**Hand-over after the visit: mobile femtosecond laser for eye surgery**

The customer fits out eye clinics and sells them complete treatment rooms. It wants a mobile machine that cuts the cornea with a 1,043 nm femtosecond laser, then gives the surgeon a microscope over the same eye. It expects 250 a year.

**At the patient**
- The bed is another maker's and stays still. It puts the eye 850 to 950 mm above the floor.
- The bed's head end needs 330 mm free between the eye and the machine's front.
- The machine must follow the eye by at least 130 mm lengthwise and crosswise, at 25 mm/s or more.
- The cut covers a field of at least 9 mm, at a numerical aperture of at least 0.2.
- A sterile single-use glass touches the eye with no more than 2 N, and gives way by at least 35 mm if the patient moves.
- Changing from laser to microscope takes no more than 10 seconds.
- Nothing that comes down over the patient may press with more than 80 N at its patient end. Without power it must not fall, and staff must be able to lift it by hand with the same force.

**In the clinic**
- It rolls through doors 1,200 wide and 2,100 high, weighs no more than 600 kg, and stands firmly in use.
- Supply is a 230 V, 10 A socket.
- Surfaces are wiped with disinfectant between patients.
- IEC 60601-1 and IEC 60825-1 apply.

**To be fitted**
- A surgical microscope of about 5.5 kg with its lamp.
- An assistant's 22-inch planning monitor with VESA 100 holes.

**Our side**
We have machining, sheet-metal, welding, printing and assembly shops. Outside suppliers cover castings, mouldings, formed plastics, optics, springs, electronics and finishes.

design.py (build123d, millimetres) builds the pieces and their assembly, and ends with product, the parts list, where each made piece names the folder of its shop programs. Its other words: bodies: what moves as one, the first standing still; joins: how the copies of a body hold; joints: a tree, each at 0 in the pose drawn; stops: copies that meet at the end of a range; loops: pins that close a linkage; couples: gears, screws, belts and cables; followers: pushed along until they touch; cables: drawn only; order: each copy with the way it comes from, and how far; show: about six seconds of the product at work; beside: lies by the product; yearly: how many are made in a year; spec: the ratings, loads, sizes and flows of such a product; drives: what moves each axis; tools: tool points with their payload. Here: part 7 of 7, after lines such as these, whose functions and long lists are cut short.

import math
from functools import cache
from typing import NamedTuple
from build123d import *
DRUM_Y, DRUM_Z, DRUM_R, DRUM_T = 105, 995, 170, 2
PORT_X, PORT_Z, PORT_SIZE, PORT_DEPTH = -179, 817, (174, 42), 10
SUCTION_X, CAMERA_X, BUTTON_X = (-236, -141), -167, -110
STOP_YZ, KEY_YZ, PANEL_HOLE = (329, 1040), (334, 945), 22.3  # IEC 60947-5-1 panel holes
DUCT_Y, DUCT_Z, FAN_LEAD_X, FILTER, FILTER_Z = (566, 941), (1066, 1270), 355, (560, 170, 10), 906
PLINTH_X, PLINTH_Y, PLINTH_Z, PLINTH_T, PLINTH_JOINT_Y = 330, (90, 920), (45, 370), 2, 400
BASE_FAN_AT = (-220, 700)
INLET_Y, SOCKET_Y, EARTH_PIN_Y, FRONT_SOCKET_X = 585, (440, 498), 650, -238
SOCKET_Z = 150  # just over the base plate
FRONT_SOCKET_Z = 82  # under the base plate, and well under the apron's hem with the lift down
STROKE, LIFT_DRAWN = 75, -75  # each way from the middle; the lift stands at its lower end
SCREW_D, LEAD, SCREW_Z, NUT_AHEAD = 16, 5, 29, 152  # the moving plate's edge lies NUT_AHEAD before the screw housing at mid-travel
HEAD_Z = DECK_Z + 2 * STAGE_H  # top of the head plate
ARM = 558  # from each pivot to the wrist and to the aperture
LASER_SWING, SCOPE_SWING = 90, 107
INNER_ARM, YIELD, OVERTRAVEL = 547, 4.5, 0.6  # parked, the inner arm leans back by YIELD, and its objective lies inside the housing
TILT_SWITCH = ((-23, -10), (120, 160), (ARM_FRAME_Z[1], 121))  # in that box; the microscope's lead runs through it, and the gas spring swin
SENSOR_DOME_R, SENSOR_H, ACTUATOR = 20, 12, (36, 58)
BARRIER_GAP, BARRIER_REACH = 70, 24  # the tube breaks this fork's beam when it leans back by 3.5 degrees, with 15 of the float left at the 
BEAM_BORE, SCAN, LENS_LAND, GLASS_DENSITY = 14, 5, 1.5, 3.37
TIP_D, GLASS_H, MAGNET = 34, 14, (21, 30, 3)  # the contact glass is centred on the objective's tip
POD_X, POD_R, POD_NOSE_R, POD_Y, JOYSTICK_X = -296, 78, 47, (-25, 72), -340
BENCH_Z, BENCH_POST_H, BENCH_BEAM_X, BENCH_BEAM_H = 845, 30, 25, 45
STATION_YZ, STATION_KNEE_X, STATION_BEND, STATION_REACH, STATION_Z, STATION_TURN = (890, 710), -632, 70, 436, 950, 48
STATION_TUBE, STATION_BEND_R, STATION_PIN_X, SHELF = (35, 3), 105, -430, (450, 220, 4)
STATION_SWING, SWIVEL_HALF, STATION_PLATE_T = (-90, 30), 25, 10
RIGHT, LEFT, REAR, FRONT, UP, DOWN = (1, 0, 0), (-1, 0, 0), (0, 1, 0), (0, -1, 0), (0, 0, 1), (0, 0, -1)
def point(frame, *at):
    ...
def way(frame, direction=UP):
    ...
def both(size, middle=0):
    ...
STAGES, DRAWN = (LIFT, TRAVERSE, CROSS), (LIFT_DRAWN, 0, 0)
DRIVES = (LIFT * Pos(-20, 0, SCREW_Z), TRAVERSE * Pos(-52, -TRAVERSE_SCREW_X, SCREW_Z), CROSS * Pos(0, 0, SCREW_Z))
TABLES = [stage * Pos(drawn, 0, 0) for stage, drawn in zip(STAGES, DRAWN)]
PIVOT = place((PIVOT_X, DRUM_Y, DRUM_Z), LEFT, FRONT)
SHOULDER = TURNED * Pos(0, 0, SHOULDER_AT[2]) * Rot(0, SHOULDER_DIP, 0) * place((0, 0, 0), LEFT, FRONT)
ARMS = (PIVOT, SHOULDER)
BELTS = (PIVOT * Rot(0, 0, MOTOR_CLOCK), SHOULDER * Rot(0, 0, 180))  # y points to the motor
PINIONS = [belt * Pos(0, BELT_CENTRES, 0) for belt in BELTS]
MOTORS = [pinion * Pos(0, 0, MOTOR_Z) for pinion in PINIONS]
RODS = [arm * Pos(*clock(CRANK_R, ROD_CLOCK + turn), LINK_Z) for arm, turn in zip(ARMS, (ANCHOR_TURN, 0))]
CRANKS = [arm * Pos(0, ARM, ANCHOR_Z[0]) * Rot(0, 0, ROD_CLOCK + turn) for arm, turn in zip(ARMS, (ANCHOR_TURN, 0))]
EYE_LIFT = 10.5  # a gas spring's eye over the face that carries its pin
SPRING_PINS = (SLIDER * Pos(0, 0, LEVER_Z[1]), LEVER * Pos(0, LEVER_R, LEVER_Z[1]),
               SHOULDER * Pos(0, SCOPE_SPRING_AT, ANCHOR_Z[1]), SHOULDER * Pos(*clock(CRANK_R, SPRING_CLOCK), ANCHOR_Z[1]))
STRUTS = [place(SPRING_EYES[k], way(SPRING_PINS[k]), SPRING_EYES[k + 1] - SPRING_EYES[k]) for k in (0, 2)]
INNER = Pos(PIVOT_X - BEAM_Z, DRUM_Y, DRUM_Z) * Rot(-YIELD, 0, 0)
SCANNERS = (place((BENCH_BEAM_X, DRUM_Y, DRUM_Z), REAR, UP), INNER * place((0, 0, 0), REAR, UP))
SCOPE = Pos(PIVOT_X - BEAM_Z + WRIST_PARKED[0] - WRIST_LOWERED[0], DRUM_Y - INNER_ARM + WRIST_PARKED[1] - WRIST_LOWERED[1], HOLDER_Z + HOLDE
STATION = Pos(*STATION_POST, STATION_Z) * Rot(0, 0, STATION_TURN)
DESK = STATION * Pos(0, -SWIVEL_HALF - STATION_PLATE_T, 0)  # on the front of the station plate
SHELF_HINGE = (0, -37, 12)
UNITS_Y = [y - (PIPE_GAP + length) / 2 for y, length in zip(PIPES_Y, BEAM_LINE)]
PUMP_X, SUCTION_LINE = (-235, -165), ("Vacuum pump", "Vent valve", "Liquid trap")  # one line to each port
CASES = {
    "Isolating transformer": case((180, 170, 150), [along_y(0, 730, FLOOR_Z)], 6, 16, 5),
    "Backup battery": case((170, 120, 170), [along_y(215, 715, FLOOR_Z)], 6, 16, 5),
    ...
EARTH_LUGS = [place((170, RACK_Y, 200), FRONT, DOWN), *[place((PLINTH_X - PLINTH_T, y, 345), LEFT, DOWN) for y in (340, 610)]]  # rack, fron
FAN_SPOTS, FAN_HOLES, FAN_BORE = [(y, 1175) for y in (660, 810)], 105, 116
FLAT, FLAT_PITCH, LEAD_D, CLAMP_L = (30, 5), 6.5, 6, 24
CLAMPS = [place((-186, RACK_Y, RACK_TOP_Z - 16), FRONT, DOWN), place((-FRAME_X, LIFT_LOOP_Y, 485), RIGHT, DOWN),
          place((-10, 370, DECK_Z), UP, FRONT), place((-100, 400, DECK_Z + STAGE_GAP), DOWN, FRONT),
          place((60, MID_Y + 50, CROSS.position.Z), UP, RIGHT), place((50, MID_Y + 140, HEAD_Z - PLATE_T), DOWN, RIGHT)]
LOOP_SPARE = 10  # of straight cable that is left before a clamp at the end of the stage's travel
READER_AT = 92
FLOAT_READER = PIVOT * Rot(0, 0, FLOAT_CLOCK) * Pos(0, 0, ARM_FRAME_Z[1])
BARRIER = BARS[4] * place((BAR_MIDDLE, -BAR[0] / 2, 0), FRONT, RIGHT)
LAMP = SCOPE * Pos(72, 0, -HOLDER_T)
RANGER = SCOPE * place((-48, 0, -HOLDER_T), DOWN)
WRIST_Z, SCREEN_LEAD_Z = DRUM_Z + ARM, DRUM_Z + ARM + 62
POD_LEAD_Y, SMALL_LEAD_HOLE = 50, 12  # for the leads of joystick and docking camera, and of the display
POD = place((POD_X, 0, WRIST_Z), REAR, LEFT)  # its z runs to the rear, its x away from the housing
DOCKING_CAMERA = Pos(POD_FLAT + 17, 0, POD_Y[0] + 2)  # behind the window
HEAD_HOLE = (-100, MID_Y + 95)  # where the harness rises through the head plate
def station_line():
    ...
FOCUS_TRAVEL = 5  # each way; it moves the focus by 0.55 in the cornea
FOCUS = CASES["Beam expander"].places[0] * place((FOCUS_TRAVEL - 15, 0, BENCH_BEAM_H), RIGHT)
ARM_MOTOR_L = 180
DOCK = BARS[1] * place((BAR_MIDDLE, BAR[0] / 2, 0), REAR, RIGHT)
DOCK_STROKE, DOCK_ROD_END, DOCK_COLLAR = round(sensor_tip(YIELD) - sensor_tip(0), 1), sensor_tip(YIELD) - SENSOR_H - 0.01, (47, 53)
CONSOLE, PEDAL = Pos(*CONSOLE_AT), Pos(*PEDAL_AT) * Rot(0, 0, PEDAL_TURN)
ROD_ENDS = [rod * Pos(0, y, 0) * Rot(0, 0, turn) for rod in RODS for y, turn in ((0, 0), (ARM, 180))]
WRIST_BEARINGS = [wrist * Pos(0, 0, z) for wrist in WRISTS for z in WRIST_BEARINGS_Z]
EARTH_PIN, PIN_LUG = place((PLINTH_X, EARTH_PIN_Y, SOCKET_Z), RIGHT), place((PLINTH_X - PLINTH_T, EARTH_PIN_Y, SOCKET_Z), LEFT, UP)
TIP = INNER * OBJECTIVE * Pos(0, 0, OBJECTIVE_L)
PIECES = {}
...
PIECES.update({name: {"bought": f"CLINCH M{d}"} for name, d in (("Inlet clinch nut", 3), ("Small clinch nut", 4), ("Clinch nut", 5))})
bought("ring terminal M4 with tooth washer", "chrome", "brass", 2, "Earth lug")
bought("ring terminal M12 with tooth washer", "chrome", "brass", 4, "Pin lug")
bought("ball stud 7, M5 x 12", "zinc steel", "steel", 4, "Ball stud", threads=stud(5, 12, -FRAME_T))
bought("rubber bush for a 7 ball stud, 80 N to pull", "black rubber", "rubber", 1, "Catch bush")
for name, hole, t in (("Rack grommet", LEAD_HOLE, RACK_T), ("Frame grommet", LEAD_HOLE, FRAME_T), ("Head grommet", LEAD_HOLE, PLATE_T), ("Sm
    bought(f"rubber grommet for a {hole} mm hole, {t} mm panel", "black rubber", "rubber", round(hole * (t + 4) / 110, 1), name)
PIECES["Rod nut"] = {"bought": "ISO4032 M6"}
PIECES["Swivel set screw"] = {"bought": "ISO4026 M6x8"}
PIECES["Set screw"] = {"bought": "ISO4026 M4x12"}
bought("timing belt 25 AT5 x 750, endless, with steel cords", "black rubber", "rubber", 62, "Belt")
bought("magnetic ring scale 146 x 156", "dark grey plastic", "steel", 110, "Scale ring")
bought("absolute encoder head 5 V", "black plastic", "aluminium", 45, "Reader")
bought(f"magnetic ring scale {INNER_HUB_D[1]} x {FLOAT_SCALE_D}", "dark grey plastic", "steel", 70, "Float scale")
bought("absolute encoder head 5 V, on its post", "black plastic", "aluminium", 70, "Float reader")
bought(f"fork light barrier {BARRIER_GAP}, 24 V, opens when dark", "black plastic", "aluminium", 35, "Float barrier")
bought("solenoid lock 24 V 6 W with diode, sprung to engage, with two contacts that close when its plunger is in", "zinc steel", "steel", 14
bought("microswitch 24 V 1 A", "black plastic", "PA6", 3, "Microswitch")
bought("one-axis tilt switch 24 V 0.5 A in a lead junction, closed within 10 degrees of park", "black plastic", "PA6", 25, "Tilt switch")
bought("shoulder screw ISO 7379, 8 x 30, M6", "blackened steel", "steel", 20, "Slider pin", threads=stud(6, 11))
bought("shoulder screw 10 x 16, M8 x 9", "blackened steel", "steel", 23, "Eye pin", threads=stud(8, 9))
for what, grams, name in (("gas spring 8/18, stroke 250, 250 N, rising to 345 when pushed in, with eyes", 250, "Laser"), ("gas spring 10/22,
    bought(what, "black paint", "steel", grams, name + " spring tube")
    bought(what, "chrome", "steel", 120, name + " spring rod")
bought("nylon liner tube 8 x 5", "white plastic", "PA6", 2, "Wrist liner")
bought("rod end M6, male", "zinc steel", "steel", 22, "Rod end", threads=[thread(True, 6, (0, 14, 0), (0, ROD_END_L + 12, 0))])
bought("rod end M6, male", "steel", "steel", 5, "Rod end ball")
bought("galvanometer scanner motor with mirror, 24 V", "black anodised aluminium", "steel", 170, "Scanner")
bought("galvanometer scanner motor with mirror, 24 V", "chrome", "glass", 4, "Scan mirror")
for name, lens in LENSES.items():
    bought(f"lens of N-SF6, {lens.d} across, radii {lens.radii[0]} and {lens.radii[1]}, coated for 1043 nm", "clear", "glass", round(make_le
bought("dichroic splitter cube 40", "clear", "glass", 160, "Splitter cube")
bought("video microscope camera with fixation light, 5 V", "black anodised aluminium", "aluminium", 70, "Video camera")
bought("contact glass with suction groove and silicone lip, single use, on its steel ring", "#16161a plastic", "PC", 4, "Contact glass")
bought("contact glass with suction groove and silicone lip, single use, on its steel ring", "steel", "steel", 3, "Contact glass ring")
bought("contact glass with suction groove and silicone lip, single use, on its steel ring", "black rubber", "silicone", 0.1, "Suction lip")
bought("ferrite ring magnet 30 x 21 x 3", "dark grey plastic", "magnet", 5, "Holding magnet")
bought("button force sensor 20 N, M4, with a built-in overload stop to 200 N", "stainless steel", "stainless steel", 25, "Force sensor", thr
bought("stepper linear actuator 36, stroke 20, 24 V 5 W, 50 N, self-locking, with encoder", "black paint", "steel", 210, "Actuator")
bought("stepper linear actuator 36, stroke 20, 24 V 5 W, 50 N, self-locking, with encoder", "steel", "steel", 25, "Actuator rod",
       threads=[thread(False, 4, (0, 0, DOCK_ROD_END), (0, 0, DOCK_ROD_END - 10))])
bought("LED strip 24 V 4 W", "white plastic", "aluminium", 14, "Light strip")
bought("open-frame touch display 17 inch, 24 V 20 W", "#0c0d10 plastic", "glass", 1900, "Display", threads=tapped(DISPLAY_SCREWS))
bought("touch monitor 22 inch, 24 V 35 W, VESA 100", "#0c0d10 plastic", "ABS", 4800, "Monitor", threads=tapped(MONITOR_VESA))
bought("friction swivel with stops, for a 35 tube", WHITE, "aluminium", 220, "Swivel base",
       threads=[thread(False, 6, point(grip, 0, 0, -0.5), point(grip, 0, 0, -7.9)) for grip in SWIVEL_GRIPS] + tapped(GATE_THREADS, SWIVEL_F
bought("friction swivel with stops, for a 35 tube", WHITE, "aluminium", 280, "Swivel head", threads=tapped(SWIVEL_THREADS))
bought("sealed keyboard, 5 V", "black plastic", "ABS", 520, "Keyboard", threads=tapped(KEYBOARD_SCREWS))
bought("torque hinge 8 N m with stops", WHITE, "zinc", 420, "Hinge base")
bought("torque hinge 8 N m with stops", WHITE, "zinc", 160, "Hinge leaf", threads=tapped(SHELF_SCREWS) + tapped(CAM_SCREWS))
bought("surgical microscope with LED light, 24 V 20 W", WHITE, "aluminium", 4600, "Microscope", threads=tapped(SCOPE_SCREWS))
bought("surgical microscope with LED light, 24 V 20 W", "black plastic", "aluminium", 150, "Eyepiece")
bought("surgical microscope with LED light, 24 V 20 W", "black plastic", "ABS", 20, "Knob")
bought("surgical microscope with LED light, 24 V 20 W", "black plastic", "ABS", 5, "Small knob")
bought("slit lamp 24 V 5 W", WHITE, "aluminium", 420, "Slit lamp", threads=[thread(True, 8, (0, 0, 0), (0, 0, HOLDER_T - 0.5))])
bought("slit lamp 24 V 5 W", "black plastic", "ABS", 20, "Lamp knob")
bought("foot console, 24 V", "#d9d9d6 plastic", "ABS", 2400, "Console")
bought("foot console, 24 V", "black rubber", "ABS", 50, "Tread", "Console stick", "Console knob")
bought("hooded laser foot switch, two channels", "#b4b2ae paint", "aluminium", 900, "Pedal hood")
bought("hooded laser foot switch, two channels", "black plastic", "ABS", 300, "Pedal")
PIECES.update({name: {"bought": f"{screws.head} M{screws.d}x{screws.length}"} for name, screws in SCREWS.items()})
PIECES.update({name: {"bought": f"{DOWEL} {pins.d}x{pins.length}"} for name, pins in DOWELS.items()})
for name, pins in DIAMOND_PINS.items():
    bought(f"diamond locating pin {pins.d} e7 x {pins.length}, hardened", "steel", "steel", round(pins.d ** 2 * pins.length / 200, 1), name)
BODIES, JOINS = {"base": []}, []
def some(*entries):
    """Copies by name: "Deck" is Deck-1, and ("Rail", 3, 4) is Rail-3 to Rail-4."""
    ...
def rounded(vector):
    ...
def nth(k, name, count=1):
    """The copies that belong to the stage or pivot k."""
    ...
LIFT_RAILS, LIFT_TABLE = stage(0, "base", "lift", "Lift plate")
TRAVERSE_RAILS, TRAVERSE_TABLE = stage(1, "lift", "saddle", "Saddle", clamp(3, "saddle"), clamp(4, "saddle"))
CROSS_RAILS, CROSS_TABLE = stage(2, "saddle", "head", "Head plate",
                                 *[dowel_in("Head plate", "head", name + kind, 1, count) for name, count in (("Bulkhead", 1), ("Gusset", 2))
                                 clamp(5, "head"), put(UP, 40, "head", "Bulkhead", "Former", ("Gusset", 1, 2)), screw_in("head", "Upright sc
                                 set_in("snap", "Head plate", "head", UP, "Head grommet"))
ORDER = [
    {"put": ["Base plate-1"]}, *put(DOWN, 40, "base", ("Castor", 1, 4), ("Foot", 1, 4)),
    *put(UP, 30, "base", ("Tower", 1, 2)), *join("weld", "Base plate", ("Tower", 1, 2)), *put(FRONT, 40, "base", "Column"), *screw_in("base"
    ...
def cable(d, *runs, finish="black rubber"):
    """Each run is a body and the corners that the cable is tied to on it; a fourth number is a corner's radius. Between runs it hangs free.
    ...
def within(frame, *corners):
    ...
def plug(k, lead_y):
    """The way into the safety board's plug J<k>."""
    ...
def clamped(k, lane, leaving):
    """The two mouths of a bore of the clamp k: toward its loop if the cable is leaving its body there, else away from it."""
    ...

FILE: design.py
def into_loop(k, lane, far_lane=None):
    """Through the fixed clamp of the stage k, and on to the crown of its loop. The loop is a half circle between two straights,
    which together are long enough for the whole travel, so it rolls on one radius."""
    mouths, ahead = clamped(2 * k, lane, True), Vector(way(CLAMPS[2 * k], RIGHT))
    span = Vector(clamped(2 * k + 1, far_lane or lane, False)[0]) - Vector(mouths[1])
    stagger = span.dot(ahead)
    across = span - ahead * stagger
    straights = abs(stagger - DRAWN[k] * ahead.dot(Vector(way(STAGES[k], RIGHT)))) + STROKE + 2 * LOOP_SPARE
    corner = Vector(mouths[1]) + ahead * (straights + stagger + across.length) / 2
    return *mouths, (*corner, across.length / 2), tuple(corner + across / 2)


def harness(lane):
    """From the base's terminals to the head's; on the lift it passes the window in the left cheek."""
    o, (x, y) = lane * FLAT_PITCH, HEAD_HOLE
    top, side, deck, saddle, cross, head = (clamped(k, lane, False)[0] for k in range(6))
    return cable(FLAT[1], ("base", (-55, 190, 300 - o), (-55, 140 - o, 300 - o), (-55, 140 - o, 640 + o), (*top[:2], 640 + o), *into_loop(0, lane)),
                 ("lift", *clamped(1, lane, False), (*side[:2], 564), (side[0], 404 + o, 564), (-100, 404 + o, 564), (deck[0], 425, 564), (deck[0], 425, deck[2]), *into_loop(1, lane)),
                 ("saddle", *clamped(3, lane, False), (saddle[0], 538 + o, saddle[2]), (-35, 538 + o, saddle[2]), (20, *cross[1:]), *into_loop(2, lane)),
                 ("head", *clamped(5, lane, False), (-30, *head[1:]), (x, y + 3 - o, head[2]), (x, y + 3 - o, 845), (-160, y + 3 - o, 845)))


def from_head_box(x, y, z):
    return (x, y, HEAD_Z + 60), (x, y, z)


def into_laser_arm(k):
    """The slack loop in the drum, up to the far side of the housing frame."""
    x, y, z = -222 - 4 * k, 204 + 6 * k, 1002 + 3.5 * k
    return ("head", *from_head_box(x, 562, 1040 + 4 * k), (-88, 330, z + 12), (-88, 235, z + 16)), ("laser arm", (-100, y, 955), (-127, y, 955))


def up_the_laser_arm(k, *corners, beyond=()):
    head, arm = into_laser_arm(k)
    return cable(3, head, (*arm, (-127, 204 + 6 * k, 1040), (-127, 160 + 4 * k, 1125), *corners), *beyond)


def into_the_pod(k, beside, *corners):
    y, z = 164 + 4 * k, WRIST_Z + beside
    return up_the_laser_arm(k, (-127, y, 1200), (-262, y, 1200), (-262, POD_LEAD_Y - 3 * beside, 1500), (-262, POD_LEAD_Y, z), (-308, POD_LEAD_Y, z), *corners)


def onto_inner_arm(k, *corners):
    head, arm = into_laser_arm(k)
    return cable(3, head, (*arm[:2], (-160, *arm[1][1:])), ("inner arm", *corners))


DRIVE_X = [where.position.X for where in CASES["Motor drive"].places]
TUBE_WAY = [(*corner, STATION_BEND_R) for corner in station_line()[1:3]]

# Rails. 230 V 5 A: inlet, isolating transformer, both supplies. 48 V 20 A from supply 1, through the contactor's first pole, to the five drives.
# 24 V 40 A from supply 2 and the backup battery, on 6 mm2 to the base terminals and only from their fuses on: computer 10 A, safety board 2 A, base fan 1 A, and three feeds
# to the head, whose terminals fuse each branch again. The laser's feed (17 A, fused 25 A, on 4 mm2) and that of docking actuator, scanners, focus, pumps and vent valves
# (7 A, fused 10 A, on 1.5 mm2) pass the contactor's second pole. The third, for sensors, lights, fans and display (4 A, fused 6 A, on 1.5 mm2), stays on.
# So a stop halts all nine drives and the laser, and vents the contact glass. 5 V comes from the computer and the head's terminals.
# The computer commands all: its network runs to drive 5, from drive to drive, to the base terminals and by the harness to the head's terminals and the scan controller.
# Drives 3, 4 and 5 feed the lift, traverse and cross servos; their cables carry encoder, brake and limit switches too. Drives 1 and 2 feed the arm motors and their brakes by the harness.
# Safety board: J2 24 V; J3 the laser arm's lock, in series with the gas spring's microswitch, the microscope arm's tilt switch and the relay output of the head's terminals, which the computer closes
# only to take the arm out of park; J4 stop button, key and the room's door contact (second socket), in two channels;
# J5 foot switch, two channels; J6 the contactor with its mirror contact (channel A) and the safe torque off of the drives and the stepper driver (channel B); J7 shutter, two channels;
# J8 reset, read-back, and the scan controller's two permits, which it gives only with the arm down, the eye docked, suction on and the energy right at the first monitor.
# The scan controller drives scanners, focus and attenuator and reads the energy monitors; it turns the first mirror's deflection by the inner arm's angle, the sum of two ring scales.
# The computer holds the lift 10 mm into the float by the float's scale. The float barrier, fed through the gas spring's microswitch, is wired past it to the lift drive's limit input
# for downward travel; the lock's first contact bridges both while the plunger is in the parked lever.
# The arms' drives have such inputs for lowering, whose lines run in the arm motors' cables. Drive 1's is fed through the microswitch and the tilt switch, so the laser arm comes down
# only with a sound spring and the microscope arm parked; drive 2's through the lock's second contact, so the microscope arm comes down only with the laser arm parked.
# Ring scale readers, barrier, force sensor, docking actuator, joystick, cameras, distance sensors, button, pumps, valves, fans, lights
# and display end at the head's terminals. An arm that comes near something stops.
# The inlet's earth goes to the earth bar on the base plate, and from there to the rack, both plinths and the equipotential pin; all that moves is on 48 V or less.
# The harness is two self-supporting flat cables, one for power and one for control, which need no chain. They roll on a radius of 7.7 thicknesses or more, and the servos'
# leads beside them on 9.7 diameters or more. The flat cables are folded at the corners of their fixed runs.
EARTH = "#9acd32 plastic"
CABLES = [
    cable(3, ("base", (298, INLET_Y - 8, 142), (285, INLET_Y - 8, 142), (275, 548, 129), (261, 548, 129)), finish=EARTH),
    cable(3, ("base", (239, 495, 129), (215, 495, 129), (215, 225, 129), (170, 225, 150), (170, 247.5, 165), point(EARTH_LUGS[0], 16, 0, 2.5)), finish=EARTH),
    *[cable(3, ("base", (250, y, 136), (250, y, 200), (325.5, lug.position.Y, 260), point(lug, 16, 0, 2.5)), finish=EARTH) for y, lug in zip((510, 530), EARTH_LUGS[1:])],
    cable(4, ("base", (250, 545, 136), (250, 545, 190), (325.5, 560, 215), (325.5, EARTH_PIN_Y, 215), point(PIN_LUG, 21.5, 0, 2.5)), finish=EARTH),
    cable(7, ("base", (298, INLET_Y, SOCKET_Z), (270, INLET_Y, SOCKET_Z), (270, INLET_Y, 310), (270, 860, 310), (50, 860, 310), (50, 860, 220), (50, 820, 220))),
    cable(7, ("base", (-50, 820, 220), (-50, 860, 220), (-280, 860, 220), (-280, 275, 220), (-280, 275, 390), (-109, 275, 390))),
    cable(7, ("base", (-109, 275, 425), (-150, 275, 425), (-150, 275, 495), (-109, 275, 495))),
    cable(7, ("base", (-104, 275, 337.5), (-110, 275, 195), (-115, 205, 195), (-125, 205, 265))),
    cable(7, ("base", (-135, 205, 335), (-135, 205, 425))),
    *[cable(7, ("base", (x + 20, 200, 450), (x + 50, 200, 450))) for x in DRIVE_X[:-1]],
    cable(10, ("base", (109, 275, 555), (285, 275, 555), (285, 275, 345), (285, 715, 345), (215, 715, 345), (215, 715, 290))),
    cable(10, ("base", (-107.5, 215, 290), (-80, 215, 290))),
    cable(10, ("base", (109, 295, 500), (150, 295, 500), (150, 295, 330), (112, 295, 260), (112, 295, 190), (112, 195, 190), (-55, 215, 190), (-55, 215, 255))),
    cable(6, ("base", (-42, 235, 255), (-42, 235, 205), (60, 215, 172), (124, 215, 172), (124, 325, 172))),
    cable(3, ("base", (-72, 200, 255), (-72, 200, 200), (-120, 200, 200), (-120, 305, 200), (-260, 305, 200), (-260, 600, 135), (-260, BASE_FAN_AT[1] - 60, 135))),
    cable(5, ("base", (130, 325, 197), (130, 180, 197), (165, 180, 240), (165, 180, 370), (145, 200, 395), (145, 200, 425))),
    *[cable(4, ("base", (x + 20, 200, 500), (x + 50, 200, 500))) for x in DRIVE_X[:-1]],
    cable(4, ("base", (DRIVE_X[0] + 12, 225, 425), (DRIVE_X[0] + 12, 225, 375), (-72, 225, 375), (-72, 225, 345))),
    cable(3, ("base", (-40, 215, 345), (-40, 215, 390), (DRIVE_X[2] - 12, 215, 390), (DRIVE_X[2] - 12, 215, 425))),  # the float barrier's line to the lift's drive
    cable(4, ("base", *plug(2, 200)[::-1], (0, 200, 275), (-30, 200, 275))),
    *[cable(4, ("base", *plug(k, y)[::-1], (-30, y, plug(k, y)[0][2]))) for k, y in ((3, 214), (4, 208), (7, 202), (8, 196))],
    cable(5, ("base", *plug(6, 150)[::-1], (-130, 150, 300), (-130, 170, 300))),
    cable(4, ("base", (-145, 225, 335), (-145, 225, 425))),
    cable(6, ("base", (DRIVE_X[0] - 8, 175, 425), (DRIVE_X[0] - 8, 175, 385), (-70, 205, 385), (-70, 205, 345))),
    cable(6, ("base", (DRIVE_X[1] + 12, 225, 425), (DRIVE_X[1] + 12, 225, 345))),
    cable(6, ("base", (DRIVE_X[2], 185, 425), (DRIVE_X[2], 185, 172), (-122, 185, 172), (-122, 300, 172), (-220, 300, 172), (-220, 475, 150), (0, 475, 150), (0, 503, 150))),
    cable(LEAD_D, ("base", (DRIVE_X[3], 200, 555), (DRIVE_X[3], 200, 628), (*clamped(0, 3, True)[0][:2], 628), *into_loop(0, 3)),
          ("lift", *clamped(1, 3, False), (-333, 222, 530), (-260, 100, 690), (200, 100, 708), (293, 160, 708), (293, 215, 708))),
    cable(LEAD_D, ("base", (DRIVE_X[4], 235, 555), (DRIVE_X[4], 235, 620), (*clamped(0, 2, True)[0][:2], 620), *into_loop(0, 2)),
          ("lift", *clamped(1, 2, False), (-333, 240, 640), (-225, 225, 640), (-200, 290, 640), (20, 455, 640), (3.5, 445, 689), *into_loop(1, 2, 3)),
          ("saddle", *clamped(3, 3, False), (-113.5, 556, 689), (-70, 556, 689), (-70, 556, 769), (-100, 535, 769), (-100, 510, 769))),
    harness(0), harness(1),  # 24 V and both arm motors; the safety circuits and the network

    cable(3, ("base", (116, 552, 188), (28, 540, 188))), cable(3, ("base", (116, 552, 622), (70, 552, 622), (70, 552, 205), (28, 540, 205))),
    cable(3, ("lift", (130, 689, 687), (130, 275, 687))), cable(3, ("lift", (130, 255, 687), (130, 198, 687), (285, 198, 692), (285, 215, 692))),
    cable(3, ("saddle", (207, 352, 745), (-207, 352, 745))), cable(3, ("saddle", (-217, 366, 745), (-217, 420, 748), (-240, 445, 750), (-240, 482, 750), (-215, 482, 750))),

    cable(8, ("head", (-180, 600, 825), (-180, 640, 825))),
    cable(10, ("head", (-180, 770, 995), (-180, 770, 1060), (135, 770, 1060), (135, 770, 995))),
    cable(8, ("head", *from_head_box(-170, 588, 1060), (175, 520, 1060), (175, 520, 935))),
    cable(6, ("head", *from_head_box(-170, 562, 1075), (227, 326, 1075), *within(MOTORS[0], (0, 0, -ARM_MOTOR_L - 38), (0, 0, -ARM_MOTOR_L)))),
    cable(6, ("head", *from_head_box(-182, 562, 1090), (316, 330, 1090), (316, 330, 942), *within(MOTORS[1], (90, 0, 10 - ARM_MOTOR_L), (22, 0, 10 - ARM_MOTOR_L)))),
    cable(4, ("head", (110, 430, 935), (110, 430, 1030), (BENCH_BEAM_X, 225, 1030), *within(SCANNERS[0], (0, 0, 120), (0, 0, 76)))),
    cable(4, ("head", (100, UNITS_Y[0], 880), (47, UNITS_Y[0], 880))), cable(3, ("head", (100, UNITS_Y[1], 880), (47, UNITS_Y[1], 880))),
    *[cable(4, ("head", (x, 415, 880), (x, y, 880), (end, y, 880))) for x, y, end in ((115, UNITS_Y[3], 47), (130, UNITS_Y[4], 50))],
    cable(4, ("head", (-185, 550, 845), (-185, UNITS_Y[2], 890), (3, UNITS_Y[2], 890))),
    cable(3, ("head", *from_head_box(-200, 588, 1045), (FAN_LEAD_X, FAN_SPOTS[0][0], 1045), (FAN_LEAD_X, FAN_SPOTS[0][0], 1115))),
    cable(3, ("head", (FAN_LEAD_X, 720, 1175), (FAN_LEAD_X, 750, 1175))),
    *[cable(3, ("head", *from_head_box(-244, y, z), (-244, spot[0], z), (-354, spot[0], z), (-354, *spot), (-365, *spot))) for y, z, spot in ((588, 1002, STOP_YZ), (575, 983, KEY_YZ))],
    cable(3, ("head", (-200, 550, 812), (-200, 80, 812), (CAMERA_X, 55, PORT_Z), (CAMERA_X, 32, PORT_Z))),
    cable(3, ("head", (-205, 550, 820), (-205, 90, 808), (BUTTON_X, 60, PORT_Z - 4), (BUTTON_X, 32, PORT_Z))),
    *[cable(3, ("head", (x, 550, 820), (x, 410, 820))) for x in (-235, -170)],
    *[cable(3, ("head", (x - 8, 550, 845), (x - 8, 430, 870), (x, 280, 870), (x, 280, 840))) for x in PUMP_X],
    # suction hoses: pump to valve, valve to trap, trap to port
    *[cable(6, ("head", (x, start, 815), (x, end, 815)), finish="clear") for x in PUMP_X for start, end in ((330, 292), (268, 233))],
    *[cable(6, ("head", (x, 197, 815), (x, 160, 815), (port - 1, 90, 815), (port, 28, PORT_Z)), finish="clear") for x, port in zip(PUMP_X, SUCTION_X)],
    cable(3, ("head", *from_head_box(-210, 562, 1015), (-90, 330, 1005), (-90, 195, 992), (-65.5, 195, 992))),
    cable(3, ("head", (-160, 560, 845), (-120, 560, 845), (-120, 400, 845), (-45, 300, 840), (-45, 90, 840), (-45, 27, 880), (-45, 19, 915.5))),
    cable(3, ("head", *from_head_box(-188, 592, 945), (-40, 589, 945), (-40, 589, 985))),
    cable(3, ("head", *from_head_box(-206, 562, 1105), (60, 330, 1060), (60, 240, 1025), (70, 150, 1070), *within(BELTS[1], (0, 150, 45), (0, 128, 15), (0, 104, 15)))),

    up_the_laser_arm(0, (-127, 85, 1290), (-122, 62, 1290), (-122, 48, 1290)),
    up_the_laser_arm(1, (-127, 68, 1245), (-150, 30, 1245), point(DOCK, ACTUATOR[0] / 2, 0, 34)),
    cable(2, ("dock", *within(DOCK, (10, 0, DOCK_ROD_END + 3), (24, 0, DOCK_ROD_END + 3))), ("laser arm", *within(DOCK, (32, 0, 48), (ACTUATOR[0] / 2, 0, 48)))),
    up_the_laser_arm(2, (-127, DRUM_Y, 1420), (-152, DRUM_Y, 1490), (-152, DRUM_Y, WRIST_Z), (-138, DRUM_Y, WRIST_Z),
                     beyond=[("screen", (-124, DRUM_Y, WRIST_Z), (-60, DRUM_Y, WRIST_Z), (-60, DRUM_Y, SCREEN_LEAD_Z), (-87, DRUM_Y, SCREEN_LEAD_Z), (-87, DRUM_Y, 1672))]),
    into_the_pod(3, 1.6, (-308, 28, WRIST_Z), (JOYSTICK_X + 4, 28, WRIST_Z), (JOYSTICK_X + 4, 54, WRIST_Z)),
    into_the_pod(4, -1.6, *within(POD * DOCKING_CAMERA, (0, 0, 38), (0, 0, 20))),
    onto_inner_arm(5, *within(INNER, (0, 110, 0), (0, 76, 0))),
    onto_inner_arm(6, *within(INNER, (0, 95, 35), (-45, 40, 110), (-52, 0, 300), (-52, 0, 470), (-45, 36, INNER_ARM - 14), (-18, 36, INNER_ARM - 14))),
    cable(3, into_laser_arm(-1)[0], (*into_laser_arm(-1)[1], (-127, 150, 880), (-127, 60, 880), *within(FLOAT_READER, (45, READER_AT, 7), (18, READER_AT, 7)))),
    up_the_laser_arm(-2, (-127, 152, 1330), *within(BARRIER, (75, -30, 2), (75, 10, 2), (BARRIER_GAP / 2 + 12, 10, 2))),
    cable(3, ("head", *from_head_box(-194, 575, 1065), (200, 310, 1020), (200, 240, 1020), (200, 200, 1090), (190, 70, 1098), *within(SHOULDER, (0, -120, -23.5), (0, 0, -23.5), (0, 0, 98))),
          ("scope arm", *within(SHOULDER, (-16, 30, 118), (-17, TILT_SWITCH[1][0], 118)))),
    cable(3, ("scope arm", *within(SHOULDER, (-17, TILT_SWITCH[1][1], 118), (-19, 375, 118), (-2, 432, 92), (0, 465, 77), (0, ARM, 77), (0, ARM, 87.5))), ("microscope", *within(SHOULDER, (0, ARM, 100), (0, ARM, 182)))),
    cable(3, ("microscope", *within(LAMP, (0, 26, -12), (0, 62, -12), (0, 62, 50), (0, 42, 50)))),
    cable(3, ("microscope", *within(RANGER, (0, 0, 5), (0, 70, 5)), *within(SCOPE, (-8, 70, 40), (-8, 49, 40)))),

    cable(5, ("base", (-140, 390, 320), (-140, 390, 360), (-270, 390, 360), (-270, 840, 360), (-130, 890, 360), (-130, 890, 600), (-180, 890, 600), (-180, 890, 560)),
          ("lift", (-280, STATION_YZ[0], 485), (-280, STATION_YZ[0] + 7, STATION_YZ[1]), (STATION_PIN_X - 30, STATION_YZ[0] + 7, STATION_YZ[1]), *TUBE_WAY, station_line()[3]), ("station", *within(STATION, (0, 0, 20), (0, 0, 120), (100, -10, 200), (100, -42, 250), (100, -42, 285)))),
    cable(3, ("station", *within(STATION, (120, -56, 245), (120, -56, 225), (120, -20, 190), (120, -20, 50))), ("shelf", *within(STATION, (120, -76, 60), (120, -76, 90)))),
    cable(6, ("base", *within(CONSOLE, (0, 110, 15), (0, 150, 3)), (-66, 40, 3, 80), (-66, 135, 3), (-66, 135, 190), (-132, 200, 190), (-132, 325, 190))),
    cable(5, ("base", *within(PEDAL, (70, 0, 12), (100, 0, 3)), (-10, -262, 3, 25), (-90, -190, 3, 60), (-40, 40, 3, 100), (-52, 135, 3), (-52, 135, 215), *plug(5, 170))),
    cable(5, ("base", (312, SOCKET_Y[0], SOCKET_Z), (170, SOCKET_Y[0], SOCKET_Z))),
    cable(5, ("base", (FRONT_SOCKET_X, PLINTH_Y[0] + 18, FRONT_SOCKET_Z), (FRONT_SOCKET_X, 146, FRONT_SOCKET_Z), (-59, 146, FRONT_SOCKET_Z), (-59, 146, 165), (-111, 205, 177), (-111, 325, 177))),
    cable(4, ("base", (312, SOCKET_Y[1], SOCKET_Z), (230, SOCKET_Y[1], SOCKET_Z), (230, 310, 182), (134, 310, 182), (134, 170, 182), (-40, 200, 210), (-40, 200, 255))),
]


def joint(name, kind, on, moves, frame, direction, travel=None, **more):
    return {"name": name, "type": kind, "on": on, "moves": moves, "at": rounded(frame.position), "axis": rounded(way(frame, direction)), **({"range": list(travel)} if travel else {}), **more}


def loop(first, second, frame):
    return {"between": [first, second], "at": rounded(frame.position), "axis": rounded(way(frame))}


STAGE_NAMES = (("lift", "base", "lift"), ("traverse", "lift", "saddle"), ("cross", "saddle", "head"))
JOINTS, COUPLES, STOPS = [], [], []
for k, (name, fixed, moving) in enumerate(STAGE_NAMES):
    ends = (-STROKE - DRAWN[k], STROKE - DRAWN[k])
    JOINTS += [joint(name, "slide", fixed, moving, STAGES[k], RIGHT, ends), joint(name + " screw", "hinge", fixed, name + " screw", DRIVES[k], RIGHT)]
    COUPLES.append({"follows": name + " screw", "drive": name, "ratio": -360 / LEAD, "between": some(nth(k, "Ball screw"), nth(k, "Ball nut")), "unit": True})
    STOPS += [{"joint": name, "at": end, "between": some(("Carriage", 4 * k + 2 + 2 * j), ("Stage buffer", 4 * k + 2 + 2 * j))} for j, end in enumerate(ends)]
# Both arms come down on the same place, so the controller lowers one at a time; the lock's contact and the tilt switch see to it past the controller.
for k, (name, load, swing, tube_on) in enumerate((("laser", "screen", LASER_SWING, "head"), ("scope", "microscope", SCOPE_SWING, "scope arm"))):
    arm, rod = name + " arm", ("screen rod", "scope rod")[k]
    JOINTS += [joint(arm, "hinge", "head", arm, ARMS[k], DOWN, (0, swing)), joint(name + " pinion", "hinge", "head", name + " pinion", PINIONS[k], DOWN),
               joint(load + " levelling", "hinge", arm, load, CRANKS[k], UP), joint(rod, "hinge", "head", rod, RODS[k], DOWN)]
    JOINTS += [joint(name + " spring eye", "hinge", tube_on, name + " spring tube", STRUTS[k], UP),
               joint(name + " spring stroke", "slide", name + " spring tube", name + " spring rod", STRUTS[k], RIGHT)]
    COUPLES.append({"follows": name + " pinion", "drive": arm, "between": some(nth(k, "Clutch pulley"), nth(k, "Big pulley")), "belt": some(nth(k, "Belt"))[0]})
    STOPS += [{"joint": arm, "at": at, "between": some(("Arm buffer", 2 * k + j), nth(k, "Anchor"))} for at, j in ((swing, 1), (0, 2))]
# The inner arm rests on the force sensor. With the arm down the docking actuator draws that back, and the objective sinks out of the housing until
# the contact glass stands 49 proud; it can be pushed back all that way with 1.5 N. Its range is given against the head
JOINTS += [joint("inner arm", "hinge", "head", "inner arm", PIVOT, DOWN, (-OVERTRAVEL, LASER_SWING + YIELD)),
           joint("dock", "slide", "laser arm", "dock", DOCK, DOWN, (0, DOCK_STROKE), after={"laser arm": LASER_SWING}),
           joint("scan x", "hinge", "head", "first mirror", SCANNERS[0], UP, both(2 * SCAN)), joint("scan y", "hinge", "inner arm", "second mirror", SCANNERS[1], UP, both(2 * SCAN)),
           joint("focus", "slide", "head", "focus", FOCUS, UP, both(2 * FOCUS_TRAVEL)),
           joint("station swivel", "hinge", "lift", "station", STATION, UP, STATION_SWING, holds_by=["Swivel base-1", "Swivel head-1"]),
           joint("shelf", "hinge", "station", "shelf", DESK * Pos(*SHELF_HINGE), RIGHT, (0, 90), holds_by=["Hinge base-1", "Hinge leaf-1"], after={"station swivel": -STATION_TURN})]
STOPS += [{"joint": "inner arm", "at": -OVERTRAVEL, "between": ["Beam tube-1", "Yield buffer-1"]}]
STOPS += [{"joint": "dock", "at": at, "between": ["Actuator rod-1", "Actuator-1"]} for at in (0, DOCK_STROKE)]
STOPS += [{"joint": "focus", "at": at, "between": ["Focus lens-1", "Beam expander-1"]} for at in both(2 * FOCUS_TRAVEL)]
STOPS += [{"joint": "station swivel", "at": at, "between": ["Swivel head-1", "Swivel base-1"]} for at in STATION_SWING]
STOPS += [{"joint": "shelf", "at": 0, "between": ["Hinge leaf-1", "Hinge base-1"]}, {"joint": "shelf", "at": 90, "between": ["Shelf-1", "Hinge base-1"]}]

product = {
    "name": "Femtosecond eye laser", "yearly": 250, "pieces": PIECES, "bodies": BODIES, "joins": JOINS, "joints": JOINTS, "stops": STOPS, "couples": COUPLES,
    "loops": [loop("screen rod", "screen", ROD_ENDS[1]), loop("scope rod", "microscope", ROD_ENDS[3]),
              loop("laser spring rod", "laser arm", SPRING_PINS[1] * Pos(0, 0, EYE_LIFT)), loop("scope spring rod", "head", SPRING_PINS[3] * Pos(0, 0, EYE_LIFT))],
    "followers": [{"joint": "inner arm", "between": ["Beam tube-1", "Force sensor-1", "Actuator rod-1"], "toward": 1}],
    # The lift's motor gives 0.64 N m at 3,000 rpm; its gear (8 to 1, 90%) makes that 4.6 N m, and the screw (90%) 5,200 N at 31 mm/s.
    # An arm's motor gives 0.19 N m at 3,000 rpm; its gear (100 to 1, 72%) makes that 13.7 N m, and the belt (4 to 1, 98%) 54 N m at 45 degrees a second.
    "drives": [{"joint": "lift", "by": ["Lift servo-1", "Lift servo shaft-1"], "rated": 5200, "peak": 9000, "speed": 30, "brake": True},
               *[{"joint": name, "by": some(("Stage servo", k), ("Stage servo shaft", k)), "rated": 470, "peak": 1400, "speed": 30, "brake": True} for k, name in ((1, "traverse"), (2, "cross"))],
               # These figures are for lifting with no help. In use the gas springs carry the arms, and the clutches slip at 26 N m when lowering
               *[{"joint": name, "by": some(("Arm motor", k), ("Arm motor shaft", k)), "rated": 54, "peak": 56, "speed": 30, "brake": True} for k, name in ((1, "laser arm"), (2, "scope arm"))],
               *[{"joint": name, "by": some(("Scanner", k), ("Scan mirror", k)), "rated": 0.02, "peak": 0.1, "speed": 20000} for k, name in ((1, "scan x"), (2, "scan y"))],
               {"joint": "dock", "by": ["Actuator-1", "Actuator rod-1"], "rated": 50, "peak": 80, "speed": 25},
               {"joint": "focus", "by": ["Beam expander-1", "Focus lens-1"], "rated": 2, "peak": 6, "speed": 100}],
    "tools": [{"on": "Objective-1", "at": rounded(point(TIP, 0, 0, GLASS_H)), "payload_kg": 0.02}, {"on": "Microscope-1", "at": rounded(SCOPE.position), "payload_kg": 0.3}],
    "beside": some("Console", ("Tread", 1, 2), "Console stick", ("Console knob", 1, 2), "Pedal hood", "Pedal"),
    "cables": CABLES, "order": ORDER,
    "show": [{"move": {"lift": 130, "cross": 30, "traverse": -40}, "seconds": 1}, {"move": {"laser arm": LASER_SWING}, "seconds": 1.3},
             {"move": {"dock": DOCK_STROKE, "cross": 0}, "seconds": 0.5}, {"move": {"lift": 80}, "seconds": 0.5},
             {"move": {"scan x": SCAN - 1, "scan y": 1 - SCAN, "focus": 2}, "light": True, "seconds": 0.4}, {"move": {"lift": 110, "dock": 0}, "seconds": 0.4},
             {"move": {"laser arm": 0}, "seconds": 1}, {"move": {"scope arm": SCOPE_SWING}, "seconds": 1.4}],
    "spec": {"grams": 520000, "volts": 230, "watts": 1100, "mates": [["Station plate-1", "VESA 100"]]},
}
